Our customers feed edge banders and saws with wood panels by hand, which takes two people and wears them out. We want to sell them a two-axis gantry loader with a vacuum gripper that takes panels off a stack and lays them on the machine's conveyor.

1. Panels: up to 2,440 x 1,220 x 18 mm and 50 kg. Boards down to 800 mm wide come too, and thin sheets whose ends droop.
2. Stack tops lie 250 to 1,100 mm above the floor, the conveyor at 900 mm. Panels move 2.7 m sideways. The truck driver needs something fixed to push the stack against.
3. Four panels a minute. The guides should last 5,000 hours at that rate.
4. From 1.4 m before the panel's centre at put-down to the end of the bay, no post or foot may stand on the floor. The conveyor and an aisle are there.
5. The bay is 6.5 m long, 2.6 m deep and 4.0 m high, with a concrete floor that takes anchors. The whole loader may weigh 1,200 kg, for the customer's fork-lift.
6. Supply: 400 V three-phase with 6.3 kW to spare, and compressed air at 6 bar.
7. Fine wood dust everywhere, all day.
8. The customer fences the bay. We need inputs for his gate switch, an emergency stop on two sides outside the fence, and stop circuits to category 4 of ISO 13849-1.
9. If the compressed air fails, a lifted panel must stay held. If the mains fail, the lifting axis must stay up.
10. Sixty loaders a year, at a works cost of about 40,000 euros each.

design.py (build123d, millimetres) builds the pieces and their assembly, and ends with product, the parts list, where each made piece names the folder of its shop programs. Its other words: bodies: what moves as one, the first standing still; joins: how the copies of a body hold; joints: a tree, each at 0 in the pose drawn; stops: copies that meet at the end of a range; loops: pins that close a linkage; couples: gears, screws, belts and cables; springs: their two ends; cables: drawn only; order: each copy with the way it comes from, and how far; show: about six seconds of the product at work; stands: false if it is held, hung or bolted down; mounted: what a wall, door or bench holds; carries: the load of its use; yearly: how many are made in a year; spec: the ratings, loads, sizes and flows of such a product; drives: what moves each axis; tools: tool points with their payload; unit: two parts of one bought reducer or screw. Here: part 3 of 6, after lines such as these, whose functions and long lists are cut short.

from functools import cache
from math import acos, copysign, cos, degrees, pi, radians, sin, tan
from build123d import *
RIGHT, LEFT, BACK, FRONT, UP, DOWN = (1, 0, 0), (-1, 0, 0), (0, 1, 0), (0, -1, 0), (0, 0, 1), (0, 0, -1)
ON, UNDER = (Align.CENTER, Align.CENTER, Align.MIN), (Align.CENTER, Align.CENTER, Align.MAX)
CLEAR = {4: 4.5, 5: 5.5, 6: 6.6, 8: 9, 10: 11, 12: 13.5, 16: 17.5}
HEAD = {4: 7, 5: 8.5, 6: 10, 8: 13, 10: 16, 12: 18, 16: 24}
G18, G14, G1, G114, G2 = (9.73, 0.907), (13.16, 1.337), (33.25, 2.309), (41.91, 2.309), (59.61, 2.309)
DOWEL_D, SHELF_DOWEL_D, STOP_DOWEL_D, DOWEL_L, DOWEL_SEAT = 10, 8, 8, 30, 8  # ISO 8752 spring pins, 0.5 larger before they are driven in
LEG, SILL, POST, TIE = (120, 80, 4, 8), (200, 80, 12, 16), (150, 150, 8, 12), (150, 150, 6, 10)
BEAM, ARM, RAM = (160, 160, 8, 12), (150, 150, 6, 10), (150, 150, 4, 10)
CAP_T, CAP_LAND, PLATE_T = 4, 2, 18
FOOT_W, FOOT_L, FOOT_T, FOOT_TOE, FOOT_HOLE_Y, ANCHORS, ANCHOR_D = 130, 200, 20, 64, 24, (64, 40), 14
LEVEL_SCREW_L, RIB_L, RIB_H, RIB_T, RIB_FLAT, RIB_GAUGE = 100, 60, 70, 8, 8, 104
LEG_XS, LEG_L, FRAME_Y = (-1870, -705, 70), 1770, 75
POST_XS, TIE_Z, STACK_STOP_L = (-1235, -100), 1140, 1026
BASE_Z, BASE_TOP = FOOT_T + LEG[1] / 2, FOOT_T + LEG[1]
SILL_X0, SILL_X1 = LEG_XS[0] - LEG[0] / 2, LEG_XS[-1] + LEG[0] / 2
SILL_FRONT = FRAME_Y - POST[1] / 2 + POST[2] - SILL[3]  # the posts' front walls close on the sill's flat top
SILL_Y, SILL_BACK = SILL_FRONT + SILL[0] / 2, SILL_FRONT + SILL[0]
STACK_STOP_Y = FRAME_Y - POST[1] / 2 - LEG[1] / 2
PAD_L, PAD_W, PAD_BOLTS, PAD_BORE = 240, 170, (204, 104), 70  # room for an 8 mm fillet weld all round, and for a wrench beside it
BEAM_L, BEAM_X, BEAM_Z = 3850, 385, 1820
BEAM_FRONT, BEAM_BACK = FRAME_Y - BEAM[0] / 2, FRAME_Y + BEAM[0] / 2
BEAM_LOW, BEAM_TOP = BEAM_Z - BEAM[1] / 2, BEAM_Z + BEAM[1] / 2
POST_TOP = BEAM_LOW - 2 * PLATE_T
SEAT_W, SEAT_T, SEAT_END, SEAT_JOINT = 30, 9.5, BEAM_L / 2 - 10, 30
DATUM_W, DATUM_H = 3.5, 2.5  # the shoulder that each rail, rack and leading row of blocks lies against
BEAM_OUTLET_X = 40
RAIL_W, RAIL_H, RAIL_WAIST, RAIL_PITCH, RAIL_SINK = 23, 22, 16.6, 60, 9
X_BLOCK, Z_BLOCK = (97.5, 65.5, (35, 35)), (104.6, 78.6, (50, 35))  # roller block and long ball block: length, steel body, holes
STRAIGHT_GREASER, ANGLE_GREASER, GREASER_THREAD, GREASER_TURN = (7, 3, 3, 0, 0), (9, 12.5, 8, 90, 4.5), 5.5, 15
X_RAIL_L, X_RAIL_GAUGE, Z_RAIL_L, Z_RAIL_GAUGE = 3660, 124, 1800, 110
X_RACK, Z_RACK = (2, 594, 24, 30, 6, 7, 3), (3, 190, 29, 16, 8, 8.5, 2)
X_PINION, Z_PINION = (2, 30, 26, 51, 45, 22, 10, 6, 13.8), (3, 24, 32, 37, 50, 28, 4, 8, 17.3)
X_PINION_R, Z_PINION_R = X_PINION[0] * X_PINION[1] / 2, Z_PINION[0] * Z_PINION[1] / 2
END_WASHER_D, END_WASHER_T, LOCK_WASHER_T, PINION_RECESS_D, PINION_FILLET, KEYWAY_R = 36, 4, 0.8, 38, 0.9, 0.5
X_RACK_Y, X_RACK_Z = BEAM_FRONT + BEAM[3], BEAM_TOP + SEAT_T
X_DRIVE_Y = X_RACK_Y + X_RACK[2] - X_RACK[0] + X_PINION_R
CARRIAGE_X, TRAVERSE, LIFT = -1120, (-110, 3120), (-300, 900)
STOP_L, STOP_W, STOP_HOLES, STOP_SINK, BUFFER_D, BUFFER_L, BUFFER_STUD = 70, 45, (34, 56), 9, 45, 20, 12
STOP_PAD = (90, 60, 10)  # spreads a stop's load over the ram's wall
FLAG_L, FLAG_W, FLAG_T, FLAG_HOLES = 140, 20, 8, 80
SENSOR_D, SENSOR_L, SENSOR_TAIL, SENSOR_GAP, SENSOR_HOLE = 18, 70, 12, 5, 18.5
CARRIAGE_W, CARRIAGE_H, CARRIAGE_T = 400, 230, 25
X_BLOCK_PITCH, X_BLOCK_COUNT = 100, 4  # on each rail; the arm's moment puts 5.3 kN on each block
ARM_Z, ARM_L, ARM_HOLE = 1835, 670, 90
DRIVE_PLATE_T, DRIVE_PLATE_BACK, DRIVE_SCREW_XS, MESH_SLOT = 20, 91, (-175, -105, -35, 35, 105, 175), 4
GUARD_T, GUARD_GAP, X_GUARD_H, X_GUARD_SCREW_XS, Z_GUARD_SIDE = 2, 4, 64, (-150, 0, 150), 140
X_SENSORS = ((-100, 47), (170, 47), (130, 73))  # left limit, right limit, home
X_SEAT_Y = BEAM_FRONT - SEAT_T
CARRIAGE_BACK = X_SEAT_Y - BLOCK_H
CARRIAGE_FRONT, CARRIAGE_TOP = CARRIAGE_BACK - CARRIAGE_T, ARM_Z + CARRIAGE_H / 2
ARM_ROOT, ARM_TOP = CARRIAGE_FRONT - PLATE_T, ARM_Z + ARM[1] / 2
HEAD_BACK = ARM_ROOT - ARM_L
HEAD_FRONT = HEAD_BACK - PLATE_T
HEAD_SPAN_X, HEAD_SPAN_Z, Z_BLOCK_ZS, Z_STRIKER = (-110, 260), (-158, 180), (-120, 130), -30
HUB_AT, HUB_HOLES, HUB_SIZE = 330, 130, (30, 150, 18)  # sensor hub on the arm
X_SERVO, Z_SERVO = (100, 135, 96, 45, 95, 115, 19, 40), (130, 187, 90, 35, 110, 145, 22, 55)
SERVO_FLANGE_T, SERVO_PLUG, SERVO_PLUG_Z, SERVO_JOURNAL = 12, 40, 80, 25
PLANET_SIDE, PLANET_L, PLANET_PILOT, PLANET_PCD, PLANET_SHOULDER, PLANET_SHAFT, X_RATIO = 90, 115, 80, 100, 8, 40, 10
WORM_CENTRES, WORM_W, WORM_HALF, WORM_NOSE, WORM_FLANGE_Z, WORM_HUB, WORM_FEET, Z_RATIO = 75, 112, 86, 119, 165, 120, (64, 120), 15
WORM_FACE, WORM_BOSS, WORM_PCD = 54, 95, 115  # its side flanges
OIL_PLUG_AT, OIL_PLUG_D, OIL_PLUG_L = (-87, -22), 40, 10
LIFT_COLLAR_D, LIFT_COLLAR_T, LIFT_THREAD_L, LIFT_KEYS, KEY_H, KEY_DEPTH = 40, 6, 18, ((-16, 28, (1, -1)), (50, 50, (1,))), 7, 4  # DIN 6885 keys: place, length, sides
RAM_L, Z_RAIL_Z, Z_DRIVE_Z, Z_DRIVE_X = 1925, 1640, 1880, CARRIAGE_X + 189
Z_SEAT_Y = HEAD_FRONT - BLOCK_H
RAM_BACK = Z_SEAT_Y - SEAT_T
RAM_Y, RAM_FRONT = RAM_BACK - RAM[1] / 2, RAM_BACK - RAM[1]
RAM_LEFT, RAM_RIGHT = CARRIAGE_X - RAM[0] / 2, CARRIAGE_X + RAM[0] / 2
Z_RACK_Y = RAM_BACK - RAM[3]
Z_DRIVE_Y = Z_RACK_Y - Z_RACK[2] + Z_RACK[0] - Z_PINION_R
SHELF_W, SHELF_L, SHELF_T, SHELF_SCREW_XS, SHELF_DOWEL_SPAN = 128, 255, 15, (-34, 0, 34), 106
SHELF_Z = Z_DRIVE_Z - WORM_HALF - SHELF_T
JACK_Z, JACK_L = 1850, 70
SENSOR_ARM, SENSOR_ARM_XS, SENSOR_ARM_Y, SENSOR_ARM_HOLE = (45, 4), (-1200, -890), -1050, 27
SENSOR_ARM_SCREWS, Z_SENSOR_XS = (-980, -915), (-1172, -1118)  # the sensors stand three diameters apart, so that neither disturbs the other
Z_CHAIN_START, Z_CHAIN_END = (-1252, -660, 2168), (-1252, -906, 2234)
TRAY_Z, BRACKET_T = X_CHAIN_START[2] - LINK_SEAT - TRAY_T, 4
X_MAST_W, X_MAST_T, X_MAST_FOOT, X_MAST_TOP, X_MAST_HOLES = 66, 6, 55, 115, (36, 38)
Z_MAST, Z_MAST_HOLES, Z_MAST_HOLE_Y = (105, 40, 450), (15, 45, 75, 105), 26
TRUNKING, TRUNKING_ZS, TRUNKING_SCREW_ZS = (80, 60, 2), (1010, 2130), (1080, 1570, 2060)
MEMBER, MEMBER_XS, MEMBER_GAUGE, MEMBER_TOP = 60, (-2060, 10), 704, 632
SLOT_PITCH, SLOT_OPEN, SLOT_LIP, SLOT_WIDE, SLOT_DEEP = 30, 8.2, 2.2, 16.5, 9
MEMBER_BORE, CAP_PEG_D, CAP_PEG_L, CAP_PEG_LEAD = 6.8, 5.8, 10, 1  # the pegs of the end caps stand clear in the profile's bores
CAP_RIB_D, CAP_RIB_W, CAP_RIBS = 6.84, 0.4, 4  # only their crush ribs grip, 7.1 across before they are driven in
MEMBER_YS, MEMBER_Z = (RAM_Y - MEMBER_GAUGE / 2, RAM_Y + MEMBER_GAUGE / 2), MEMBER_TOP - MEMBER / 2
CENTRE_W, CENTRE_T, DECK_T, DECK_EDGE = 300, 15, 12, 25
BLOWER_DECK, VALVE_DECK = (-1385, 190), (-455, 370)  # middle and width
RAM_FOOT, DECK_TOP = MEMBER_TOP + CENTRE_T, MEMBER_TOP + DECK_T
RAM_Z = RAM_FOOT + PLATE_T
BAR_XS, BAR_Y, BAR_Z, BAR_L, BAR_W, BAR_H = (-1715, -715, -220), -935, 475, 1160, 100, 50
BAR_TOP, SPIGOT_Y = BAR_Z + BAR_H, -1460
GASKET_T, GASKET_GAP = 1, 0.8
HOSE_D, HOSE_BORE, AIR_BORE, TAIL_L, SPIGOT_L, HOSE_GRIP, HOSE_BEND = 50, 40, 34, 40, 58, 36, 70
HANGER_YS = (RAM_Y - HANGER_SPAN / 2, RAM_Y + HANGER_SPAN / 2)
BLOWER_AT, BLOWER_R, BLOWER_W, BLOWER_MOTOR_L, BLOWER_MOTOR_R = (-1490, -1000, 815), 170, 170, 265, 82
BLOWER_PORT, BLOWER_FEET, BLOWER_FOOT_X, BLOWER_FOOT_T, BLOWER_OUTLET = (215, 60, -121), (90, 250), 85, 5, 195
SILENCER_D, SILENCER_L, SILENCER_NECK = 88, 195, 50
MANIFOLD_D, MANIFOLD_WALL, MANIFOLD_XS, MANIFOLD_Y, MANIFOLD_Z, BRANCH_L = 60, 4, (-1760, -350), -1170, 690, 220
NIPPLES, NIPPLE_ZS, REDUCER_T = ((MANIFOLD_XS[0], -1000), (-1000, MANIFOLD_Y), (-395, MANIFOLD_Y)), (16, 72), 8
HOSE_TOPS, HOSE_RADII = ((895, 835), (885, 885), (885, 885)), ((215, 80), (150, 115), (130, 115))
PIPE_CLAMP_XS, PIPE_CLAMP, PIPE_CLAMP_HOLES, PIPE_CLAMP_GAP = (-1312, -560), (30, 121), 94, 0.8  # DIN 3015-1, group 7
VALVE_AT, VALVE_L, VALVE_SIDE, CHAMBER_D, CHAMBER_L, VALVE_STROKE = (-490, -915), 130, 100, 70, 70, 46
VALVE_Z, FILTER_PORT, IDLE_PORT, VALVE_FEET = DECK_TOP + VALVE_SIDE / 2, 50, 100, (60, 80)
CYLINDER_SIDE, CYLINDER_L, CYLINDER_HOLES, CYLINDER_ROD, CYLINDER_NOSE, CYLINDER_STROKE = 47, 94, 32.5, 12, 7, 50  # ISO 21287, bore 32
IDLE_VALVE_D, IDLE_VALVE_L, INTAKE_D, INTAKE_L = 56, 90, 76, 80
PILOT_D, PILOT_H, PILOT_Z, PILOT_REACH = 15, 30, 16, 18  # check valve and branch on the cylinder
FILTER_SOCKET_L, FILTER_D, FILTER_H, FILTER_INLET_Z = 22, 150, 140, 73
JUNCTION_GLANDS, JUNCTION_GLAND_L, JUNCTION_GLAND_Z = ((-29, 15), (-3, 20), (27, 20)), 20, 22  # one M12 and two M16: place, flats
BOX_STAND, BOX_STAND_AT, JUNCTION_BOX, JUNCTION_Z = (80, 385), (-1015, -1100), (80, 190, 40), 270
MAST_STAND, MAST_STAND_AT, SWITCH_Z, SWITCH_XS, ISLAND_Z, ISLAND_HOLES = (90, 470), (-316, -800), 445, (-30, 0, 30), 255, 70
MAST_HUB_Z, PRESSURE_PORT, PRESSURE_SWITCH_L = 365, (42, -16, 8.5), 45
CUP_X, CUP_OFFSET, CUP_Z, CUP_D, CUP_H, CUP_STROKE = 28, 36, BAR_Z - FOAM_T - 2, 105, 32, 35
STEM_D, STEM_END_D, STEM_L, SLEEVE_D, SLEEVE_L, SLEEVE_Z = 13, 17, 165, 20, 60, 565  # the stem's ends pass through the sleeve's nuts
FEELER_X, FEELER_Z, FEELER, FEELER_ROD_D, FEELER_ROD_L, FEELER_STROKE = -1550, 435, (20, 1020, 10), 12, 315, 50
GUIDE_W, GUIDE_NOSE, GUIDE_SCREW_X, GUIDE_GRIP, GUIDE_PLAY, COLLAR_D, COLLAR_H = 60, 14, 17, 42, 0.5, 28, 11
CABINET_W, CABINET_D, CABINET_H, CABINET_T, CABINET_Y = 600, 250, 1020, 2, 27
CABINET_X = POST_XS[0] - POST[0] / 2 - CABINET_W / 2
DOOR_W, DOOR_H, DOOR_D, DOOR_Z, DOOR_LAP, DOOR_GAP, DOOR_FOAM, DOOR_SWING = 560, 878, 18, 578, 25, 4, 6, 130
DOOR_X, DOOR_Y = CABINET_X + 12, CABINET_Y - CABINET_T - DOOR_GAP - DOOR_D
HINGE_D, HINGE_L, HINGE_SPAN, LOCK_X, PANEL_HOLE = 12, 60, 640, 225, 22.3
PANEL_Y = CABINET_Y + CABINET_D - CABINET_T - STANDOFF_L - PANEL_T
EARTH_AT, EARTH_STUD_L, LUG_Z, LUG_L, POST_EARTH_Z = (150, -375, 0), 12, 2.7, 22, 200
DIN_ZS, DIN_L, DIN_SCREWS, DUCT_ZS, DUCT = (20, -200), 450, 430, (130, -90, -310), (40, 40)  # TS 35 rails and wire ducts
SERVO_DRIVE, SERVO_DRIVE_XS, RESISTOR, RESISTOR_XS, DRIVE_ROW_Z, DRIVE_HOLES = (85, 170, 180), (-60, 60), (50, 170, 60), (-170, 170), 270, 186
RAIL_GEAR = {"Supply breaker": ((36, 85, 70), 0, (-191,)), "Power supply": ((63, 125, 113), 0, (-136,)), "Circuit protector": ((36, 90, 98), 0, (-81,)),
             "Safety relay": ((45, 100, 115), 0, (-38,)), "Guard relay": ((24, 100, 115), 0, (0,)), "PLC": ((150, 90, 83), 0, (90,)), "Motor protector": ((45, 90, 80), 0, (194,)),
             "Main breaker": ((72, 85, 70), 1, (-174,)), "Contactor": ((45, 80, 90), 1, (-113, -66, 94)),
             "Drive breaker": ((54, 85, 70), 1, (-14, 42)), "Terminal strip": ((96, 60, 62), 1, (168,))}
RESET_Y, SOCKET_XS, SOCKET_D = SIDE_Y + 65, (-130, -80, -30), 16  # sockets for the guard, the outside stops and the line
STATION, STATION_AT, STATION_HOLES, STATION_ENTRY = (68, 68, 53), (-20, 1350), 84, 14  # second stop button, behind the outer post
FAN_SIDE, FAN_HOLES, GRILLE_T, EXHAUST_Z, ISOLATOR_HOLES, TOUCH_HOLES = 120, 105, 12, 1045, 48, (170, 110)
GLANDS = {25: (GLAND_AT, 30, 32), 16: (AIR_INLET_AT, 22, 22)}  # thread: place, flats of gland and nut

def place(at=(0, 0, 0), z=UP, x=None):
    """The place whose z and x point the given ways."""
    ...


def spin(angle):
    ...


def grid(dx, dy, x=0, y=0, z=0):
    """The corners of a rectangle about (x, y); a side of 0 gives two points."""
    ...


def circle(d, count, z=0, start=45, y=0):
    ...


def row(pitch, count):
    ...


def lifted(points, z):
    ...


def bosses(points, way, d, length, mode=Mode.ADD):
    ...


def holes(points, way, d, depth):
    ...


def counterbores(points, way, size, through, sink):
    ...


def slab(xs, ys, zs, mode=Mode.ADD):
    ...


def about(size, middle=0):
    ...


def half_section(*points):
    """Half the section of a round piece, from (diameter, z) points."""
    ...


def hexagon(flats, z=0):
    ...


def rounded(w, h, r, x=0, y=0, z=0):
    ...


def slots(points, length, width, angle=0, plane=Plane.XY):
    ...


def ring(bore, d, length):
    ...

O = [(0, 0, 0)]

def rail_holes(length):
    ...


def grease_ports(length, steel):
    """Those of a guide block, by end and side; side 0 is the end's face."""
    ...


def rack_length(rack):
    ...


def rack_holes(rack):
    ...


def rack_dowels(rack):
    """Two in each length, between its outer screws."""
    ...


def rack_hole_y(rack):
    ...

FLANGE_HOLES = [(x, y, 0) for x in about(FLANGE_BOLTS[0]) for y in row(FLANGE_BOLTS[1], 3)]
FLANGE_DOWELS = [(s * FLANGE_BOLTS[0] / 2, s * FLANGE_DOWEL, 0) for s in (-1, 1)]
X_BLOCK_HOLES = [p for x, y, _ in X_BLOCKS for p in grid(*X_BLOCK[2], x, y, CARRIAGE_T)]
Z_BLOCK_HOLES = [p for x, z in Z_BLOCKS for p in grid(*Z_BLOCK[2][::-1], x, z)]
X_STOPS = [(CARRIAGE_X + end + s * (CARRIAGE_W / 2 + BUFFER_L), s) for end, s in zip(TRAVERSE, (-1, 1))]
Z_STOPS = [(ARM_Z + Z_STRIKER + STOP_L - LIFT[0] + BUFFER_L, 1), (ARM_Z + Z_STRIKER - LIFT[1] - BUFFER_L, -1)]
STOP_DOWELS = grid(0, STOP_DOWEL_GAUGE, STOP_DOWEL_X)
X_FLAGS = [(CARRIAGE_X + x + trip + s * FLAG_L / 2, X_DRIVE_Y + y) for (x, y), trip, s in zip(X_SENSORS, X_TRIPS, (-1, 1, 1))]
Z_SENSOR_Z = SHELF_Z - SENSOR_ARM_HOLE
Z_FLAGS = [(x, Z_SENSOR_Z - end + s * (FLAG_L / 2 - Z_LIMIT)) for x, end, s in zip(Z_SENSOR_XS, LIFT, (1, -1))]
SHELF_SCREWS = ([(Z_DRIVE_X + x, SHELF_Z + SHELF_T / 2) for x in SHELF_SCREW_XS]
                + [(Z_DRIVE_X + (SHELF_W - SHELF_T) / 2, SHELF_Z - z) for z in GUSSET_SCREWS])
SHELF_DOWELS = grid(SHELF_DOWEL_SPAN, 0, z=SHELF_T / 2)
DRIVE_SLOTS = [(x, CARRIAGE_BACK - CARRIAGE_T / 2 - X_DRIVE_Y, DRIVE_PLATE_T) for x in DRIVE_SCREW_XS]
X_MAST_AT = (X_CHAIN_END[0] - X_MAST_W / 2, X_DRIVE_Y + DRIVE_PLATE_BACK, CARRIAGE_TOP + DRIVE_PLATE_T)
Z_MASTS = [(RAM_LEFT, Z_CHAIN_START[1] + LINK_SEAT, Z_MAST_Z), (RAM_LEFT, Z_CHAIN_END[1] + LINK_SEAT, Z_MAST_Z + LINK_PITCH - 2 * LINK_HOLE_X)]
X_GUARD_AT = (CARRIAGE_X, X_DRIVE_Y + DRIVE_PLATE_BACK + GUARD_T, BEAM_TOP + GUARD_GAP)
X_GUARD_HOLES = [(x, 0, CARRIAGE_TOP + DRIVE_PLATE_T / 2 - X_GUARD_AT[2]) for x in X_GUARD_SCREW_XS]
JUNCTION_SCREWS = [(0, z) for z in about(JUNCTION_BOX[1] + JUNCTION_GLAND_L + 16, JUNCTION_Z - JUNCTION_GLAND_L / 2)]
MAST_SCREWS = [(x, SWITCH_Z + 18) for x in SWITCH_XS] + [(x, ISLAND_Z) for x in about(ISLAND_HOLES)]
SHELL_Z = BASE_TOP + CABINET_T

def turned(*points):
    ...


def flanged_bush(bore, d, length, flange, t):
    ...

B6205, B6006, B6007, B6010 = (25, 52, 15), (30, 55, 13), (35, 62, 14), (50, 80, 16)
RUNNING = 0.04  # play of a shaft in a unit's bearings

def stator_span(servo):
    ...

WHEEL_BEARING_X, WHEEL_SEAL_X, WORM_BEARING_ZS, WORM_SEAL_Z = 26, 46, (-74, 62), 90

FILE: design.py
def make_blower_rotor():
    j, middle = B6205[0] - RUNNING, -BLOWER_W / 2
    with BuildPart() as rotor:
        revolve(half_section((0, middle - 5), (250, middle - 5), (250, middle + 5), (j, middle + 5), (j, 0.2), (32, 0.2), (32, 25), (70, 25), (70, 145), (32, 145),
                             (32, 169.8), (j, 169.8), (j, 215), (130, 215), (130, 220), (0, 220)), Axis.Z)
        with Locations((0, 0, middle)):
            with PolarLocations(125, 24):
                Box(44, 3, 50)
    return rotor.part


def make_silencer():
    d, top = SILENCER_D, SILENCER_NECK + SILENCER_L
    with BuildPart() as silencer:
        revolve(half_section((0, -18), (G2[0], -18), (G2[0], 0), (62, 0), (62, 6), (54, 6), (54, SILENCER_NECK), (d - 12, SILENCER_NECK), (d, SILENCER_NECK + 70), (d, top - 6), (d - 12, top), (0, top)), Axis.Z)
        extrude(hexagon(56, 8), 26)
        holes([(0, 0, -18)], UP, AIR_BORE, top)
        holes([(0, 0, SILENCER_NECK + 6)], UP, d - 18, SILENCER_L - 9)
        holes(circle(46, 8, top), DOWN, 13, 4)
    return silencer.part


def make_filter_can():
    d, top = FILTER_D, FILTER_H + 4
    with BuildPart() as can:
        revolve(half_section((0, -18), (G114[0], -18), (G114[0], 0), (56, 0), (56, 4), (d - 12, 4), (d, 10), (d, top - 36), (d + 8, top - 36), (d + 8, top - 14), (d - 20, top), (0, top)), Axis.Z)
        with Locations((0, 0, top - 100)):
            with PolarLocations(d / 2 + 3, 3, -30):
                Box(10, 14, 84, align=ON)  # toggle clips of the lid
        bosses([(0, 0, FILTER_INLET_Z)], RIGHT, 52, d / 2 + 12)
        bosses([(0, 0, FILTER_INLET_Z)], RIGHT, HOSE_BORE, d / 2 + 12 + TAIL_L)
        holes([(0, 0, FILTER_INLET_Z)], RIGHT, AIR_BORE, d)
        holes([(0, 0, -18)], UP, AIR_BORE, 30)
        holes([(0, 0, 10)], UP, d - 4, FILTER_H - 22)
    return can.part


def make_filter_element():
    with BuildPart() as element:
        add(ring(64, 104, FILTER_H - 22))
        with Locations((0, 0, 6)):
            with PolarLocations(42, 20):
                Box(26, 4, FILTER_H - 34, align=ON, mode=Mode.SUBTRACT)  # pleats
    return element.part


def make_relief_valve():
    with BuildPart() as valve:
        revolve(half_section((0, -16), (G1[0], -16), (G1[0], 0), (40, 0), (40, 70), (34, 74), (0, 74)), Axis.Z)
        extrude(hexagon(41), 12)
        holes([(0, 0, -16)], UP, 26, 14)
        holes(circle(20, 6, 74), DOWN, 7, 60)
    return valve.part


def make_idle_valve():
    """Opens the blower to the intake filter while the poppet shuts it off from the bars."""
    d, top = IDLE_VALVE_D, IDLE_VALVE_L
    with BuildPart() as valve:
        revolve(half_section((0, -16), (G1[0], -16), (G1[0], 0), (40, 0), (40, 12), (d, 16), (d, top - 4), (d - 8, top), (0, top)), Axis.Z)
        extrude(hexagon(41), 12)
        bosses([(0, 0, top / 2)], BACK, 12, d / 2 + 12)  # pilot port
        holes([(0, 0, -16)], UP, 26, top / 2 + 14)
        holes([(0, 0, top)], DOWN, 26, top / 2 - 2)
        holes([(0, 0, top)], DOWN, G1[0], 20)
    return valve.part


def make_intake_filter():
    """The element behind its holes is left out"""
    d, top = INTAKE_D, INTAKE_L
    with BuildPart() as intake:
        revolve(half_section((26, -16), (G1[0], -16), (G1[0], 0), (44, 0), (44, 10), (d, 10), (d, top - 4), (d - 8, top), (0, top),
                             (0, top - 6), (d - 4, top - 6), (d - 4, 12), (26, 12)), Axis.Z)
        holes(circle(d - 24, 10, top), DOWN, 13, 6)
    return intake.part


def hose(corners, radii):
    corners = [Vector(c) - Vector(corners[0]) for c in corners]
    with BuildPart() as part:
        with BuildLine() as path:
            FilletPolyline(*corners, radius=radii)
        with BuildSketch(Plane(origin=(0, 0, 0), z_dir=corners[1])):
            Circle(HOSE_D / 2)
            Circle(HOSE_BORE / 2, mode=Mode.SUBTRACT)
        sweep(path=path.wire())
    return part.part

def bar_hose_way(k):
    start, end = (BAR_XS[k], SPIGOT_Y), NIPPLES[k]
    return [(*start, BAR_TOP + GASKET_GAP + SPIGOT_L - HOSE_GRIP), (*start, HOSE_TOPS[k][0]), (*end, HOSE_TOPS[k][1]), (*end, MANIFOLD_Z + NIPPLE_ZS[1] - HOSE_GRIP)]


FILTER_AT = (VALVE_AT[0] - FILTER_PORT, VALVE_AT[1], DECK_TOP + VALVE_SIDE + GASKET_GAP + FILTER_SOCKET_L)
FILTER_HOSE_X, FILTER_HOSE_Z, SUCTION_Y = -225, FILTER_AT[2] + FILTER_INLET_Z, BLOWER_AT[1] - BLOWER_PORT[1]
FILTER_HOSE = [(MANIFOLD_XS[1] + REDUCER_T + TAIL_L - HOSE_GRIP, MANIFOLD_Y, MANIFOLD_Z), (FILTER_HOSE_X, MANIFOLD_Y, MANIFOLD_Z), (FILTER_HOSE_X, VALVE_AT[1], MANIFOLD_Z),
               (FILTER_HOSE_X, VALVE_AT[1], FILTER_HOSE_Z), (FILTER_AT[0] + FILTER_D / 2 + 12 + TAIL_L - HOSE_GRIP, VALVE_AT[1], FILTER_HOSE_Z)]
SUCTION_HOSE = [(BLOWER_AT[0] + BLOWER_PORT[0] + TAIL_L - HOSE_GRIP, SUCTION_Y, VALVE_Z), (-880, SUCTION_Y, VALVE_Z), (-730, VALVE_AT[1], VALVE_Z),
                (VALVE_AT[0] - VALVE_L - GASKET_GAP - SPIGOT_L + HOSE_GRIP, VALVE_AT[1], VALVE_Z)]


def make_bar_hose(k):
    return hose(bar_hose_way(k), HOSE_RADII[k])


def make_filter_hose():
    return hose(FILTER_HOSE, HOSE_BEND)


def make_suction_hose():
    return hose(SUCTION_HOSE, 2 * HOSE_BEND)


def make_hose_clip():
    with BuildPart() as clip:
        add(ring(HOSE_D - 1.2, HOSE_D + 0.8, 12))
        slab((HOSE_D / 2, HOSE_D / 2 + 8), about(18), (1, 11))
    return clip.part


def make_pipe_clamp_half():
    height = MANIFOLD_Z - DECK_TOP
    with BuildPart() as half:
        slab(about(PIPE_CLAMP[0]), about(PIPE_CLAMP[1]), (PIPE_CLAMP_GAP / 2, height))
        holes([(-PIPE_CLAMP[0] / 2, 0, 0)], RIGHT, MANIFOLD_D, PIPE_CLAMP[0])
        counterbores(grid(0, PIPE_CLAMP_HOLES, z=height), DOWN, 6, height, 4)
    return half.part


def make_cylinder_body():
    with BuildPart() as body:
        extrude(rounded(CYLINDER_SIDE, CYLINDER_SIDE, 5), CYLINDER_L)
        holes(grid(CYLINDER_HOLES, CYLINDER_HOLES), UP, 5.2, CYLINDER_L)
        holes(O, UP, CYLINDER_ROD + 0.1, 16)
        holes([(0, 0, 16)], UP, 32, CYLINDER_STROKE + 12)
        holes([(0, CYLINDER_SIDE / 2, z) for z in (8, CYLINDER_L - 8)], FRONT, G18[0], 7)
    return body.part


def make_cylinder_rod():
    z = 16 + CYLINDER_STROKE
    return turned((0, 14 - CYLINDER_NOSE), (8, 14 - CYLINDER_NOSE), (8, -CYLINDER_NOSE), (CYLINDER_ROD, -CYLINDER_NOSE), (CYLINDER_ROD, z), (31.9, z), (31.9, z + 12), (0, z + 12))


FITTING_H, ELBOW_REACH = 18, 22


def make_push_in_fitting():
    with BuildPart() as fitting:
        revolve(half_section((0, -6), (G18[0], -6), (G18[0], 0), (11.8, 0), (11.8, FITTING_H), (0, FITTING_H)), Axis.Z)
        extrude(hexagon(13), 5)
        Hole(2.25)
        holes([(0, 0, FITTING_H)], DOWN, 6, 16)
    return fitting.part


def side_port_fitting(d, height, z, reach, ways):
    """A G1/8 body with push-in ports in its side."""
    with BuildPart() as fitting:
        revolve(half_section((0, -6), (G18[0], -6), (G18[0], 0), (d, 0), (d, height - 1), (d - 2, height), (0, height)), Axis.Z)
        extrude(hexagon(d + 1), 5)
        for way in ways:
            bosses([(0, 0, z)], way, 11, reach)
        for way in ways:
            holes([(0, 0, z)], way, 6, reach)
        holes([(0, 0, -6)], UP, 4.5, z + 10)
    return fitting.part


def make_push_in_elbow():
    return side_port_fitting(12, FITTING_H + 7, FITTING_H, ELBOW_REACH, [LEFT])


def cylinder_fitting(*ways):
    with BuildPart() as fitting:
        add(side_port_fitting(PILOT_D, PILOT_H, PILOT_Z, PILOT_REACH, ways))
        holes([(0, 0, PILOT_H)], DOWN, 6, PILOT_H - PILOT_Z - 3.5)
    return fitting.part


def make_check_valve():
    """Traps the air that keeps the vent shut, until the release line pilots it open. Its inside is left out"""
    return cylinder_fitting(FRONT)


def make_push_in_branch():
    return cylinder_fitting(BACK, RIGHT)


def make_pressure_switch():
    top = PRESSURE_SWITCH_L
    return turned((0, -6), (G18[0], -6), (G18[0], 0), (16, 0), (16, top - SENSOR_TAIL), (12, top - SENSOR_TAIL), (12, top), (0, top))


def make_suction_cup():
    with BuildPart() as cup:
        with BuildSketch(Plane.XZ):
            with BuildLine():
                crown = TangentArc((CUP_D / 2, 5), (CUP_D / 2 - 26, CUP_H), tangent=(0, 1))
                Polyline(crown @ 1, (G14[0] / 2, CUP_H), (G14[0] / 2, CUP_H + 9), (3, CUP_H + 9), (3, 16), (CUP_D / 2 - 18, 14), (CUP_D / 2 - 3, 0), (CUP_D / 2, 0), crown @ 0)
            make_face()
        revolve(axis=Axis.Z)
    return cup.part


def make_cup_stem():
    low, high = SLEEVE_Z - CUP_STROKE - CUP_Z - CUP_H, SLEEVE_Z + SLEEVE_L - CUP_Z - CUP_H
    return turned((G14[0], 0), (STEM_END_D, 0), (STEM_END_D, low), (STEM_D, low), (STEM_D, high), (STEM_END_D, high), (STEM_END_D, STEM_L),
                  (G18[0], STEM_L), (G18[0], STEM_L - 8), (6, STEM_L - 8), (6, 11), (G14[0], 11))


def make_valve_island():
    with BuildPart() as island:
        slab(about(ISLAND_HOLES + 14), about(60), (0, 17))
        slab(about(18, -11), (-30, 42), (17, 44))
        slab(about(20, -11), (42, 76), (15, 60))  # coil and plug
        holes(grid(ISLAND_HOLES, 0), UP, CLEAR[4], 17)
        holes([PRESSURE_PORT], LEFT, G18[0], 8)
    return island.part


def make_regulator():
    with BuildPart() as unit:
        slab(about(50), about(40), (0, 50))
        bosses([(0, -110, 27)], BACK, 40, 90)  # filter bowl
        bosses([(0, 0, 50)], UP, 38, 14)  # gauge
        holes(grid(30, 0), UP, 6, 12)
    return unit.part


def make_member_cap():
    with BuildPart() as peg:
        Cylinder(CAP_RIB_D / 2, CAP_PEG_L, align=UNDER)
        chamfer(peg.edges().sort_by(Axis.Z)[0], CAP_PEG_LEAD)
        with BuildSketch():
            Circle(CAP_PEG_D / 2)
            with PolarLocations(0, CAP_RIBS):
                Rectangle(CAP_RIB_D, CAP_RIB_W, align=(Align.MIN, Align.CENTER))
        extrude(amount=-CAP_PEG_L, mode=Mode.INTERSECT)
    with BuildPart() as cap:
        extrude(rounded(MEMBER, MEMBER, 2), CAP_T)
        with GridLocations(SLOT_PITCH, SLOT_PITCH, 2, 2):
            add(peg.part)
    return cap.part


def make_clamp_collar():
    with BuildPart() as collar:
        add(ring(FEELER_ROD_D, COLLAR_D, COLLAR_H))
        slab((0, COLLAR_D), about(1.5), (0, COLLAR_H), Mode.SUBTRACT)
        screw = [(COLLAR_D / 2 - 4, 3, COLLAR_H / 2)]
        holes(screw, BACK, HEAD[4] + 0.5, COLLAR_D)
        bosses(screw, BACK, HEAD[4], 4)
        bosses(screw, FRONT, 4, 9)
    return collar.part


# ---------------------------------------------------------------- electrics and cabinet fittings

def make_proximity_sensor():
    return turned((0, 0), (SENSOR_D, 0), (SENSOR_D, SENSOR_L), (12, SENSOR_L), (12, SENSOR_L + SENSOR_TAIL), (0, SENSOR_L + SENSOR_TAIL))


def make_sensor_hub():
    w, length, h = HUB_SIZE
    with BuildPart() as hub:
        extrude(rounded(w, length, 4), h)
        bosses([(-w / 2 - 10, y, h / 2) for y in row(26, 4)], RIGHT, 14, w + 20)  # M12 sockets
        holes(grid(0, HUB_HOLES), UP, CLEAR[4], h)
    return hub.part


def lugged_box(size, screws, fins=0):
    """A case on a back plate with screw lugs."""
    w, h, d = size
    with BuildPart() as case:
        extrude(rounded(w, h, 3), d - 2)
        extrude(rounded(w - 6, h - 6, 3), d)
        for y in screws:
            slab(about(20), (0, y + (6 if y > 0 else -6)), (0, 3))
        holes([(0, y, 0) for y in screws], UP, CLEAR[4], 3)
        for x in row(9, fins):
            slab(about(5, x + w / 2 - 16), about(h), (6, d / 3), Mode.SUBTRACT)
    return case.part


def make_junction_box():
    with BuildPart() as box:
        add(lugged_box(JUNCTION_BOX, [y - JUNCTION_Z for _, y in JUNCTION_SCREWS]))
        for x, flats in JUNCTION_GLANDS:
            at = (x, -JUNCTION_BOX[1] / 2, JUNCTION_GLAND_Z)
            bosses([at], FRONT, flats - 1, JUNCTION_GLAND_L)
            extrude(place(at, FRONT) * hexagon(flats), 5)
    return box.part


def make_vacuum_switch():
    return lugged_box((29, 26, 30), [MAST_SCREWS[0][1] - SWITCH_Z])


def make_servo_drive():
    return lugged_box(SERVO_DRIVE, about(DRIVE_HOLES), 3)


def make_braking_resistor():
    return lugged_box(RESISTOR, about(DRIVE_HOLES), 2)


def make_din_rail():
    side = [(13.5, 0), (13.5, 6.5), (17.5, 6.5), (17.5, 7.5), (12.5, 7.5), (12.5, 1)]
    with BuildPart() as rail:
        with BuildSketch(Plane.YZ):
            Polygon(*side, *[(-y, z) for y, z in side[::-1]], align=None)
        extrude(amount=DIN_L / 2, both=True)
        holes(grid(DIN_SCREWS, 0), UP, CLEAR[4], 1)
    return rail.part


def make_rail_gear(name):
    """A unit that clips on a TS 35 rail, with a row of terminals above and below."""
    w, h, d = RAIL_GEAR[name][0]
    with BuildPart() as gear:
        slab(about(w), about(h), (4, max(d - 18, 58)))
        slab(about(w), about(h - 36), (4, d))
        slab(about(w), about(33.8), (4, 7.5), Mode.SUBTRACT)
        slab(about(w), about(35), (6.5, 7.5), Mode.SUBTRACT)
        holes([(x, y, d) for x in row(12, w // 12) for y in about(h - 18)], DOWN, 6, min(22, d - 55))
    return gear.part


def make_wire_duct():
    w, h = DUCT
    with BuildPart() as duct:
        slab(about(DIN_L), about(w), (0, h))
        slab(about(DIN_L), about(w - 4), (2, h), Mode.SUBTRACT)
        with Locations(*[(x, 0, 10) for x in row(20, 22)]):
            Box(8, w, h, align=ON, mode=Mode.SUBTRACT)
        holes(grid(DIN_SCREWS, 0), UP, CLEAR[4], 2)
    return duct.part


def make_fan():
    with BuildPart() as fan:
        extrude(rounded(FAN_SIDE, FAN_SIDE, 6), 25)
        holes(O, UP, FAN_SIDE - 5, 25)
        bosses(O, UP, 42, 24)
        with PolarLocations(39, 7):
            Box(40, 4, 20, align=ON)
        holes(grid(FAN_HOLES, FAN_HOLES), UP, 4, 12)
    return fan.part


def make_filter_grille():
    """The dust mat behind its louvres is left out"""
    with BuildPart() as grille:
        extrude(rounded(FAN_SIDE, FAN_SIDE, 6), GRILLE_T)
        extrude(rounded(92, 92, 6), GRILLE_T - 2, mode=Mode.SUBTRACT)
        extrude(slots([(0, y) for y in row(10, 9)], 76, 6), GRILLE_T, mode=Mode.SUBTRACT)
        holes(grid(FAN_HOLES, FAN_HOLES), UP, CLEAR[4], GRILLE_T)
    return grille.part


def make_isolator():
    with BuildPart() as switch:
        extrude(rounded(60, 60, 4), 55)
        bosses(O, DOWN, 8, 20)
        holes(grid(ISOLATOR_HOLES, ISOLATOR_HOLES), UP, 4, 12)
    return switch.part


def make_isolator_knob():
    with BuildPart() as knob:
        Cylinder(22, 8, align=ON)
        slab(about(12), about(48), (0, 26))
        holes(O, UP, 8, 17)
    return knob.part


def make_touch_panel():
    with BuildPart() as panel:
        extrude(rounded(200, 140, 6), 30)
        extrude(rounded(154, 88, 1, z=30), -1, mode=Mode.SUBTRACT)
        holes(grid(*TOUCH_HOLES), UP, 4, 12)
    return panel.part


def make_stop_button():
    return turned((0, -45), (20, -45), (20, -14), (22, -14), (22, 0), (30, 0), (30, 11), (20, 11), (20, 20), (40, 22), (40, 33), (30, 39), (0, 39))


def make_stop_station():
    with BuildPart() as box:
        add(lugged_box(STATION, about(STATION_HOLES)))
        holes([(0, 0, STATION[2])], DOWN, 22, STATION[2] - 3)
        holes(O, UP, STATION_ENTRY, 3)
    return box.part


def make_reset_button():
    return turned((0, -45), (20, -45), (20, -14), (22, -14), (22, 0), (30, 0), (30, 11), (24, 11), (24, 9), (22, 9), (22, 12), (0, 12))


def make_panel_socket():
    with BuildPart() as socket:
        revolve(half_section((0, -10), (SOCKET_D, -10), (SOCKET_D, 0), (15, 0), (15, 14), (12, 14), (12, 6), (8, 6), (8, 13), (0, 13)), Axis.Z)
        extrude(hexagon(19), 4)
    return socket.part


def make_earth_lug():
    with BuildPart() as lug:
        add(ring(6.4, 12, 1))
        slab((5, 12), about(5), (0, 1))
        bosses([(LUG_L, 0, 3)], LEFT, 6, 12)
    return lug.part


def make_gland(size):
    flats = GLANDS[size][1]
    with BuildPart() as gland:
        revolve(half_section((0, -10), (size, -10), (size, 0), (flats - 2, 0), (flats - 2, flats - 6), (flats - 10, flats), (0, flats)), Axis.Z)
        extrude(hexagon(flats), 7)
        Hole((size + 1) / 4)
    return gland.part


def make_hinge_pin():
    return turned((0, -HINGE_L / 2), (6, -HINGE_L / 2), (HINGE_D, 4 - HINGE_L / 2), (HINGE_D, 0), (7, 0), (7, 20), (0, 20))


def make_hinge_socket():
    return turned((7.1, 0), (HINGE_D, 0), (HINGE_D, HINGE_L / 2 - 4), (6, HINGE_L / 2), (0, HINGE_L / 2), (0, 21), (7.1, 21))


LOCK_GRIP = CABINET_Y - DOOR_Y + 0.1


def make_lock_housing():
    return flanged_bush(14.1, 22, 18, 28, 4)


def make_lock_insert():
    with BuildPart() as insert:
        revolve(half_section((0, -LOCK_GRIP), (18, -LOCK_GRIP), (18, -18.1), (14, -18.1), (14, 4.1), (18, 4.1), (18, 6), (0, 6)), Axis.Z)
        slab(about(9), about(9), (-LOCK_GRIP - 2.8, 12))  # squares for the cam and the key
        holes([(0, 0, -LOCK_GRIP - 3)], UP, 6, 14)
    return insert.part


def make_lock_cam():
    with BuildPart() as cam:
        extrude(rounded(56, 20, 6, 17), 3)
        slab(about(9.1), about(9.1), (0, 3), Mode.SUBTRACT)
    return cam.part


# ---------------------------------------------------------------- where each copy sits, in the order of assembly

AT, BODIES, JOINS, SCREWS = {}, {"frame": []}, [], {}
HOME = Location()
SCREW_KINDS = {"Cap screw": "ISO4762", "Button screw": "ISO7380", "Hex bolt": "ISO4017"}


def put(body, piece, places, way=None, travel=60, **joins):
    """Sets copies of a piece on a body and gives their step. They come along their own z unless a way is given."""
    places, names = places if isinstance(places, list) else [places], []
    for at in places:
        AT.setdefault(piece, []).append(at)
        names.append(f"{piece}-{len(AT[piece])}")
    BODIES.setdefault(body, []).extend(names)
    for how, others in joins.items():
        JOINS.extend([name, other, how] for name, other in zip(names, [others] * len(names) if isinstance(others, str) else others))
    return {"put": names, "from": [round(v, 6) for v in way or places[0].z_axis.direction], "travel": travel}


def last(piece, count=0):
    """The name of the copy set last, or of the last few."""
    n = len(AT[piece])
    return [f"{piece}-{k + 1}" for k in range(n - count, n)] if count else f"{piece}-{n}"


def screws(body, size, length, points, way, frame=HOME, kind="Cap screw"):
    """Screws whose heads bear at the points and look the given way."""
    name = f"{kind} M{size}x{length}"
    SCREWS[name] = {"bought": f"{SCREW_KINDS[kind]} M{size}x{length}", "finish": "blackened steel" if kind == "Hex bolt" or size == 12 else "zinc steel"}
    return put(body, name, [frame * place(p, way) for p in points], travel=length + 4)


def buttons(*args):
    return screws(*args, kind="Button screw")


def unit(way, travel, *steps):
    """The parts of a bought unit go in as one."""
    return {"put": [name for step in steps for name in step["put"]], "from": list(way), "travel": travel}


def by_way(step, *path):
    return {"put": step["put"], "path": list(path)}


def aside(name, steps, way, travel):
    return [{"group": name, "steps": steps}, {"put": ["@" + name], "from": list(way), "travel": travel}]


PANEL, CABINET_BACK, CABINET_LEFT = place((DOOR_X, PANEL_Y, DOOR_Z), FRONT), CABINET_Y + CABINET_D, CABINET_X - CABINET_W / 2
# Earth points: a screw in the post, and studs that are welded on before painting and kept bare. Each lug points along x
EARTHS = {"plate": PANEL * Pos(EARTH_AT), "cabinet": place((CABINET_X + 120, FRAME_Y + 20, SHELL_Z)), "door": place((DOOR_X - 200, DOOR_Y + CABINET_T, 300), BACK, DOWN),
          "post": place((POST_XS[0] - POST[0] / 2, FRAME_Y, POST_EARTH_Z), LEFT, BACK), "ram": place((RAM_LEFT, RAM_Y + 20, 880), LEFT, UP),
          **{name: place((CARRIAGE_X + x, HEAD_BACK + 235, ARM_TOP), UP, FRONT) for name, x in (("arm", 18), ("arm to ram", -18))}}


def earth_stud(body, name, host):
    return put(body, "Earth stud", EARTHS[name], travel=20, weld=host)


def earth_steps(body, *names):
    stack = (("Washer M6", LUG_Z - 1.6), ("Earth lug", LUG_Z), ("Toothed washer M6", LUG_Z + 1), ("Nut M6", LUG_Z + 1.7))
    return [put(body, piece, EARTHS[name] * Pos(0, 0, z), travel=120) for name in names for piece, z in stack]


def end_screw_steps(body, at):
    return [put(body, "End washer", at), put(body, "Toothed washer M8", at * Pos(0, 0, END_WASHER_T)), buttons(body, 8, 20, [(0, 0, END_WASHER_T + LOCK_WASHER_T)], UP, at)]


def base_steps():
    b, tip, heel = "frame", SILL_FRONT - LEG_L, SILL_BACK - FOOT_W / 2
    feet = ([place((x, tip - CAP_T, 0), UP, LEFT) for x in LEG_XS]
            + [place((SILL_X1 + CAP_T, heel, 0), UP, FRONT), place((SILL_X0 - CAP_T, heel, 0), UP, BACK), place((LEG_XS[1], SILL_BACK, 0))])
    return [
        put(b, "Sill", place((SILL_X0, SILL_Y, BASE_Z), RIGHT), UP),
        put(b, "Sill cap", place((SILL_X0, SILL_Y, BASE_Z), LEFT), weld="Sill-1"),
        put(b, "Sill cap", place((SILL_X1, SILL_Y, BASE_Z), RIGHT), weld="Sill-1"),
        put(b, "Leg", [place((x, SILL_FRONT, BASE_Z), FRONT) for x in LEG_XS], weld="Sill-1"),
        put(b, "Leg cap", [place((x, tip, BASE_Z), FRONT) for x in LEG_XS], weld=last("Leg", 3)),
        put(b, "Foot plate", feet[:3], FRONT, 220, weld=last("Leg", 3)),
        put(b, "Foot plate", feet[3:], BACK, 220, weld="Sill-1"),
        *[put(b, "Foot rib", [at * place((x, 0, FOOT_T), RIGHT) for at in feet], UP, weld=last("Foot plate", 6)) for x in about(RIB_GAUGE)],
        put(b, "Inner post", place((POST_XS[0], FRAME_Y, BASE_TOP)), weld="Sill-1"),
        put(b, "Outer post", place((POST_XS[1], FRAME_Y, BASE_TOP), UP, LEFT), weld="Sill-1"),
        put(b, "Tie", place((POST_XS[0] + POST[0] / 2, FRAME_Y, TIE_Z), RIGHT), BACK, 200, weld="Inner post-1"),
        put(b, "Stack stop", [place((x, STACK_STOP_Y, BASE_TOP), UP, LEFT) for x in LEG_XS[1:]], weld=last("Leg", 2)),
        put(b, "Leg cap", [place((x, STACK_STOP_Y, BASE_TOP + STACK_STOP_L)) for x in LEG_XS[1:]], UP, 120, weld=last("Stack stop", 2)),
        put(b, "Post plate", [place((x, FRAME_Y, POST_TOP)) for x in POST_XS], weld=["Inner post-1", "Outer post-1"]),
        put(b, "Nut M16", [f * Pos(0, FOOT_HOLE_Y, FOOT_T) for f in feet], travel=100),
        screws(b, 16, LEVEL_SCREW_L, [(f * Pos(0, FOOT_HOLE_Y, LEVEL_SCREW_L)).position for f in feet], UP, kind="Hex bolt")]


def stop_steps(body, at, host, buffer=True):
    piece, length, sole = {"frame": ("Stop block", 45, 0), "carriage": ("Stop block", 50, 0), "ram": ("Ram stop", 40, STOP_PAD[2])}[body]
    steps = [put(body, piece, at), screws(body, 8, length, [(x, 0, STOP_W - STOP_SINK) for x in STOP_HOLES], UP, at),
             put(body, f"Spring pin {STOP_DOWEL_D}", [at * Pos(p) for p in lifted(STOP_DOWELS, sole - DOWEL_SEAT)], press=host)]
    return steps + ([put(body, "Buffer", at * place((0, 0, STOP_W / 2 + 1), LEFT), travel=20)] if buffer else [])


def rail_steps(body, piece, length, rails, screw_l):
    return [put(body, piece, rails), *[screws(body, 6, screw_l, [(x, 0, RAIL_H - RAIL_SINK) for x in rail_holes(length)], UP, at) for at in rails]]


def rack_steps(body, piece, rack, at, screw_l, pin_depth, host):
    return [put(body, piece, at), screws(body, rack[4], screw_l, [(x, rack_hole_y(rack), rack[2] - rack[5]) for x in rack_holes(rack)], UP, at),
            put(body, f"Spring pin {rack[4]}", [at * Pos(x, rack_hole_y(rack), -pin_depth) for x in rack_dowels(rack)], press=host)]


def flag_steps(body, flags):
    return [put(body, "Sensor flag", flags), *[buttons(body, 4, 12, grid(FLAG_HOLES, 0, z=FLAG_T), UP, at) for at in flags]]


def sensor_steps(body, at, near, far):
    """A sensor through a wall that lies from near to far behind its face."""
    return [put(body, "Proximity sensor", at, travel=far + 10), put(body, "Sensor nut", at * Pos(0, 0, far), travel=SENSOR_L),
            put(body, "Sensor nut", at * place((0, 0, near), DOWN), travel=near + 2)]


def grease_step(block, at, end, side=0):
    """A nipple in a block's port. One that would look up at the drive plate is angled, and looks out at the carriage's end."""
    port = at * grease_ports(*block[:2])[end, side]
    if side > 0:
        return put("carriage", "Angle grease nipple", port * spin(end * GREASER_TURN), travel=20)
    return put("carriage", "Grease nipple", port, travel=20)


def traverse_grease_steps():
    """The outer blocks are greased at their free ends, the inner ones at their outer sides."""
    for at in AT["Traverse block"]:
        x, z = at.position.X - CARRIAGE_X, at.position.Z - BEAM_Z
        yield grease_step(X_BLOCK, at, copysign(1, x), 0 if abs(x) > X_BLOCK_PITCH else copysign(1, z))


def beam_steps():
    b = "frame"
    pads = [place((x, FRAME_Y, BEAM_LOW), DOWN) for x in POST_XS]
    rails = [place((BEAM_X, X_SEAT_Y, z), FRONT) for z in about(X_RAIL_GAUGE, BEAM_Z)]
    rack = place((BEAM_X, X_RACK_Y, X_RACK_Z))
    return [
        *aside("beam", [
            put(b, "Beam", place((BEAM_X, FRAME_Y, BEAM_Z))),
            *[put(b, "Beam cap", place((BEAM_X + way[0] * BEAM_L / 2, FRAME_Y, BEAM_Z), way), weld="Beam-1") for way in (LEFT, RIGHT)],
            put(b, "Beam pad", pads, weld="Beam-1"),
            *[put(b, piece, [at * Pos(0, 0, -SEAT_T) for at in rails], glue="Beam-1") for piece in ("Beam rail seat", "Outer rail seat")],
            *[put(b, "Beam rack seat", rack * Pos(x, SEAT_W / 2 - DATUM_W, -SEAT_T), glue="Beam-1") for x in row(rack_length(X_RACK) / X_RACK[6], X_RACK[6])],
            put(b, "Cable bush", pads, press="Beam-1")], UP, 100),
        *[screws(b, 12, 30, grid(*PAD_BOLTS, z=2 * PLATE_T), UP, at) for at in pads],
        *[put(b, "Spring pin 10", [at * Pos(p) for p in grid(PAD_BOLTS[0], 0, z=3)], press=pad) for at, pad in zip(pads, last("Beam pad", 2))],
        put(b, "Cable bush", place((BEAM_OUTLET_X, BEAM_BACK, BEAM_Z), BACK), press="Beam-1"),
        put(b, "Blanking plug", place((POST_XS[0], BEAM_BACK, BEAM_Z), BACK), press="Beam-1"),
        *rail_steps(b, "Traverse rail", X_RAIL_L, rails, 35),
        *[put(b, "Rail cap", [at * Pos(x, 0, RAIL_H) for x in rail_holes(X_RAIL_L)], travel=8, press=rail) for at, rail in zip(rails, last("Traverse rail", 2))],
        *rack_steps(b, "Traverse rack", X_RACK, rack, 35, SEAT_T + BEAM[2], "Beam-1"),
        *flag_steps(b, [place((x, y, BEAM_TOP)) for x, y in X_FLAGS]),
        *[put("carriage", "Traverse block", [place((CARRIAGE_X + x, X_SEAT_Y, z), FRONT) for z in about(X_RAIL_GAUGE, BEAM_Z)], LEFT, 650)
          for x in row(-X_BLOCK_PITCH, X_BLOCK_COUNT)],
        *traverse_grease_steps(),
        *[step for x, s in X_STOPS for step in stop_steps(b, place((x, BEAM_FRONT, BEAM_Z), FRONT, (s, 0, 0)), "Beam-1")]]


HUB = place((CARRIAGE_X, ARM_ROOT - HUB_AT, ARM_TOP))
ARM_HOLE_YS = (ARM_ROOT - ARM_HOLE, HEAD_BACK + ARM_HOLE)


def carriage_steps():
    b, plate, root = "carriage", place((CARRIAGE_X, CARRIAGE_BACK, ARM_Z), FRONT), place((CARRIAGE_X, CARRIAGE_FRONT, ARM_Z), FRONT)
    return [
        *aside("carriage plate", [put(b, "Carriage plate", plate),
                                  *[step for s in (-1, 1) for step in stop_steps(b, place((CARRIAGE_X + s * CARRIAGE_W / 2, CARRIAGE_BACK, BEAM_Z), BACK, (-s, 0, 0)), "Carriage plate-1", False)]], FRONT, 100),
        screws(b, 6, 25, lifted(X_BLOCK_HOLES, PLATE_T), UP, plate),
        *aside("arm", [put(b, "Flange", root), put(b, "Arm", root * Pos(0, 0, PLATE_T), weld="Flange-1"),
                       put(b, "Head plate", root * Pos(0, 0, PLATE_T + ARM_L), weld="Arm-1"), earth_stud(b, "arm", "Arm-1"), earth_stud(b, "arm to ram", "Arm-1")], FRONT, 100),
        *earth_steps(b, "arm", "arm to ram"),
        screws(b, 12, 40, lifted(FLANGE_HOLES, PLATE_T), UP, root),
        put(b, "Spring pin 10", [root * Pos(p) for p in lifted(FLANGE_DOWELS, -DOWEL_L / 2)], press="Carriage plate-1"),
        put(b, "Cable bush", [place((CARRIAGE_X, y, ARM_TOP)) for y in ARM_HOLE_YS], press="Arm-1"),
        put(b, "Sensor hub", HUB), screws(b, 4, 25, grid(0, HUB_HOLES, z=HUB_SIZE[2]), UP, HUB)]


def servo_steps(axis, servo, at):
    b, (z0, z1) = "carriage", stator_span(servo)
    parts = [put(b, f"{axis} servo case", at), put(f"{axis.lower()} rotor", f"{axis} servo rotor", at), put(b, f"{axis} servo stator", at * Pos(0, 0, z0)),
             put(b, f"{axis} servo bearing", [at * Pos(0, 0, z) for z in (z0 - B6205[2], z1)]), put(b, f"{axis} encoder", at * Pos(0, 0, servo[1] + 11)),
             put(b, f"{axis} brake", at * Pos(0, 0, z1 + B6205[2]))]
    return [unit(UP, 90, *parts), screws(b, 8, 25, circle(servo[5], 4, SERVO_FLANGE_T), UP, at)]


X_REDUCER = place((CARRIAGE_X, X_DRIVE_Y, CARRIAGE_TOP + DRIVE_PLATE_T))
X_MOTOR = X_REDUCER * Pos(0, 0, PLANET_L) * spin(90)
X_SENSOR_PLACES = [place((CARRIAGE_X + x, X_DRIVE_Y + y, BEAM_TOP + FLAG_T + SENSOR_GAP)) for x, y in X_SENSORS]

def traverse_drive_steps():
    b, gear, plate, mast = "carriage", "traverse pinion", place((CARRIAGE_X, X_DRIVE_Y, CARRIAGE_TOP)), place(X_MAST_AT)
    rolled = CARRIAGE_X - BEAM_X + rack_length(X_RACK) / 2
    shaft = X_REDUCER * spin(-90 - degrees(rolled / X_PINION_R))
    wheel = shaft * Pos(0, 0, -PLANET_SHOULDER - X_PINION[3])
    return [
        *aside("traverse drive", [
            put(b, "Drive plate", plate),
            unit(UP, 90, put(b, "Planetary case", X_REDUCER), put(gear, "Planet carrier", shaft), put("traverse rotor", "Sun shaft", X_REDUCER * spin(90)),
                 put(b, "Carrier bearing", [X_REDUCER * Pos(0, 0, z) for z in (2, 25)]), put(b, "Sun bearing", X_REDUCER * Pos(0, 0, 70)),
                 put(b, "Carrier seal", X_REDUCER * Pos(0, 0, -5))),
            screws(b, 6, 25, circle(PLANET_PCD, 4, 6), DOWN, plate),
            put(gear, "Traverse pinion", wheel, DOWN, 70),
            *end_screw_steps(gear, wheel * place((0, 0, X_PINION[6]), DOWN)),
            *[step for at in X_SENSOR_PLACES for step in sensor_steps(b, at, CARRIAGE_TOP - at.position.Z, CARRIAGE_TOP + DRIVE_PLATE_T - at.position.Z)],
            *servo_steps("Traverse", X_SERVO, X_MOTOR)], UP, 100),
        put(b, "Washer M8", [plate * Pos(p) for p in DRIVE_SLOTS]),
        screws(b, 8, 40, lifted(DRIVE_SLOTS, DRIVE_PLATE_T + 1.6), UP, plate),
        put(b, "Traverse guard", place(X_GUARD_AT), BACK, 150), buttons(b, 5, 12, X_GUARD_HOLES, BACK, place(X_GUARD_AT)),
        put(b, "Traverse chain mast", mast), screws(b, 8, 20, grid(X_MAST_HOLES[0], 0, 0, -X_MAST_HOLES[1], X_MAST_T), UP, mast)]


RAM_FLANGE = place((CARRIAGE_X, RAM_Y, RAM_FOOT), UP, BACK)


def lift_mast_steps(body, k):
    at = place(Z_MASTS[k], UP, BACK)
    return [put(body, "Lift chain mast", at, LEFT), buttons(body, 4, 8, [(Z_MAST_HOLE_Y, BRACKET_T, z) for z in Z_MAST_HOLES], BACK, at)]


def ram_steps():
    b, rack = "ram", place((RAM_RIGHT + SEAT_T, Z_RACK_Y, Z_RAIL_Z), RIGHT, UP)
    rails = [place((x, Z_SEAT_Y, Z_RAIL_Z), BACK, UP) for x in about(Z_RAIL_GAUGE, CARRIAGE_X)]
    stops = [place((CARRIAGE_X, RAM_BACK, z), BACK, (0, 0, s)) for z, s in Z_STOPS]
    return [
        *stop_steps("carriage", place((CARRIAGE_X, HEAD_FRONT, ARM_Z + Z_STRIKER), FRONT, UP), "Head plate-1", False),
        *aside("ram", [
            put(b, "Flange", RAM_FLANGE), put(b, "Ram", place((CARRIAGE_X, RAM_Y, RAM_Z)), weld="Flange-2"),
            put(b, "Ram cap", place((CARRIAGE_X, RAM_Y, RAM_Z + RAM_L)), weld="Ram-1"),
            put(b, "Ram rail seat", [at * Pos(0, 0, -SEAT_T) for at in rails], weld="Ram-1"),
            put(b, "Ram rack seat", rack * Pos(0, SEAT_W / 2 - DATUM_W, -SEAT_T), weld="Ram-1"),
            put(b, "Stop pad", stops, weld="Ram-1"), earth_stud(b, "ram", "Ram-1"), *earth_steps(b, "ram"),
            *rail_steps(b, "Lift rail", Z_RAIL_L, rails, 20), *rack_steps(b, "Lift rack", Z_RACK, rack, 30, DOWEL_SEAT, "Ram rack seat-1"),
            *[put("carriage", "Lift block", [place((x, Z_SEAT_Y, ARM_Z + z), BACK, UP) for x in about(Z_RAIL_GAUGE, CARRIAGE_X)], UP, 950) for z in Z_BLOCK_ZS],
            *[grease_step(Z_BLOCK, at, copysign(1, at.position.Z - ARM_Z)) for at in AT["Lift block"]],
            *[step for at, pad in zip(stops, last("Stop pad", 2)) for step in stop_steps(b, at, pad)],
            *flag_steps(b, [place((x, RAM_FRONT, z), FRONT, UP) for x, z in Z_FLAGS]), *lift_mast_steps(b, 1),
            put(b, "Trunking", place((RAM_LEFT, Z_CHAIN_END[1], TRUNKING_ZS[0])), LEFT, 140),
            {**buttons(b, 4, 6, [(RAM_LEFT - TRUNKING[2], Z_CHAIN_END[1], z) for z in TRUNKING_SCREW_ZS], LEFT), "travel": 120}], FRONT, 150),
        screws("carriage", 6, 25, Z_BLOCK_HOLES, DOWN, place((CARRIAGE_X, HEAD_BACK, ARM_Z), FRONT)),
        *lift_mast_steps("carriage", 0)]


Z_MOTOR = place((Z_DRIVE_X, Z_DRIVE_Y - WORM_CENTRES, Z_DRIVE_Z + WORM_FLANGE_Z))
Z_SENSOR_PLACES = [place((x, RAM_FRONT - FLAG_T - SENSOR_GAP, Z_SENSOR_Z), FRONT) for x in Z_SENSOR_XS]


def lift_drive_steps():
    b, gear, centre = "carriage", "lift pinion", (Z_DRIVE_X, Z_DRIVE_Y, Z_DRIVE_Z)
    wheel, worm = place(centre, RIGHT) * spin(degrees((Z_RAIL_Z - Z_DRIVE_Z) / Z_PINION_R)), place(centre) * Pos(0, -WORM_CENTRES, 0)
    shaft, sides = wheel * Pos(0, 0, -WORM_HUB / 2 - LIFT_COLLAR_T), [place(centre, way) for way in (LEFT, RIGHT)]
    keys = [(length, shaft * place((s * (Z_PINION[5] / 2 - KEY_DEPTH), 0, z), (s, 0, 0), UP)) for z, length, sides in LIFT_KEYS for s in sides]
    ends = [shaft * place((0, 0, Z_PINION[6] - Z_PINION[3]), DOWN), wheel * Pos(0, 0, WORM_HUB / 2)]
    guard = sides[0] * Pos(0, 0, WORM_FACE)
    feet, wall = grid(*WORM_FEET, Z_DRIVE_X, Z_DRIVE_Y, SHELF_Z), Z_SENSOR_PLACES[0].position.Y - SENSOR_ARM_Y
    return [
        *aside("shelf", [put(b, "Shelf", place((Z_DRIVE_X, HEAD_FRONT, SHELF_Z))),
                         put(b, "Gusset", place((Z_DRIVE_X + SHELF_W / 2 - SHELF_T, HEAD_FRONT, SHELF_Z), RIGHT), DOWN, weld="Shelf-1")], FRONT, 300),
        screws(b, 8, 35, [(x, HEAD_BACK, z) for x, z in SHELF_SCREWS], BACK),
        put(b, "Spring pin 8", [place((Z_DRIVE_X + x, HEAD_FRONT - DOWEL_L / 2, SHELF_Z + z), BACK) for x, _, z in SHELF_DOWELS], press="Head plate-1"),
        *aside("lift drive", [
            put(gear, "Lift shaft", shaft), *[put(gear, f"Key 8x7x{length}", at, press="Lift shaft-1") for length, at in keys],
            put(gear, "Lift pinion", shaft * Pos(0, 0, -Z_PINION[3]), LEFT, press="Lift shaft-1"),
            unit(RIGHT, 170, put(b, "Worm case", place(centre)), put(gear, "Worm wheel", wheel), put("lift rotor", "Worm", worm),
                 put(b, "Wheel bearing", [at * Pos(0, 0, WHEEL_BEARING_X) for at in sides]), put(b, "Wheel seal", [at * Pos(0, 0, WHEEL_SEAL_X) for at in sides]),
                 put(b, "Lower worm bearing", worm * Pos(0, 0, WORM_BEARING_ZS[0])), put(b, "Upper worm bearing", worm * Pos(0, 0, WORM_BEARING_ZS[1])),
                 put(b, "Worm seal", worm * Pos(0, 0, WORM_SEAL_Z)), put(b, "Oil plug", place(centre) * place((WORM_FACE, *OIL_PLUG_AT), RIGHT))),
            *[step for at in ends for step in end_screw_steps(gear, at)],
            put(b, "Lift guard", guard, travel=90), buttons(b, 8, 12, circle(WORM_PCD, 4, GUARD_T, 22.5), UP, guard),
            *servo_steps("Lift", Z_SERVO, Z_MOTOR)], FRONT, 300),
        put(b, "Washer M10", [place(p, DOWN) for p in feet], travel=110), screws(b, 10, 30, lifted(feet, SHELF_Z - 2), DOWN),
        put(b, "Nut M10", place((Z_DRIVE_X, HEAD_BACK, JACK_Z), BACK)),
        screws(b, 10, JACK_L, [(Z_DRIVE_X, Z_DRIVE_Y + WORM_HALF + JACK_L, JACK_Z)], BACK, kind="Hex bolt"),
        *aside("sensor arm", [put(b, "Sensor arm", place((SENSOR_ARM_XS[0], SENSOR_ARM_Y, SHELF_Z), BACK)),
                              *[step for at in Z_SENSOR_PLACES for step in sensor_steps(b, at, wall - SENSOR_ARM[1], wall)]], FRONT, 100),
        screws(b, 6, 16, [(x, SENSOR_ARM_Y + SENSOR_ARM_HOLE, SHELF_Z - SENSOR_ARM[1]) for x in SENSOR_ARM_SCREWS], DOWN)]


HANGERS = [[place((x, y, MEMBER_TOP), UP, way) for y, way in zip(HANGER_YS, (RIGHT, LEFT))] for x in BAR_XS]
GUIDES = [place((FEELER_X, y, MEMBER_Z), UP, way) for y, way in zip(HANGER_YS, (RIGHT, LEFT))]
DECKS = {"Centre plate": (CARRIAGE_X, CENTRE_W), "Blower deck": BLOWER_DECK, "Valve deck": VALVE_DECK}
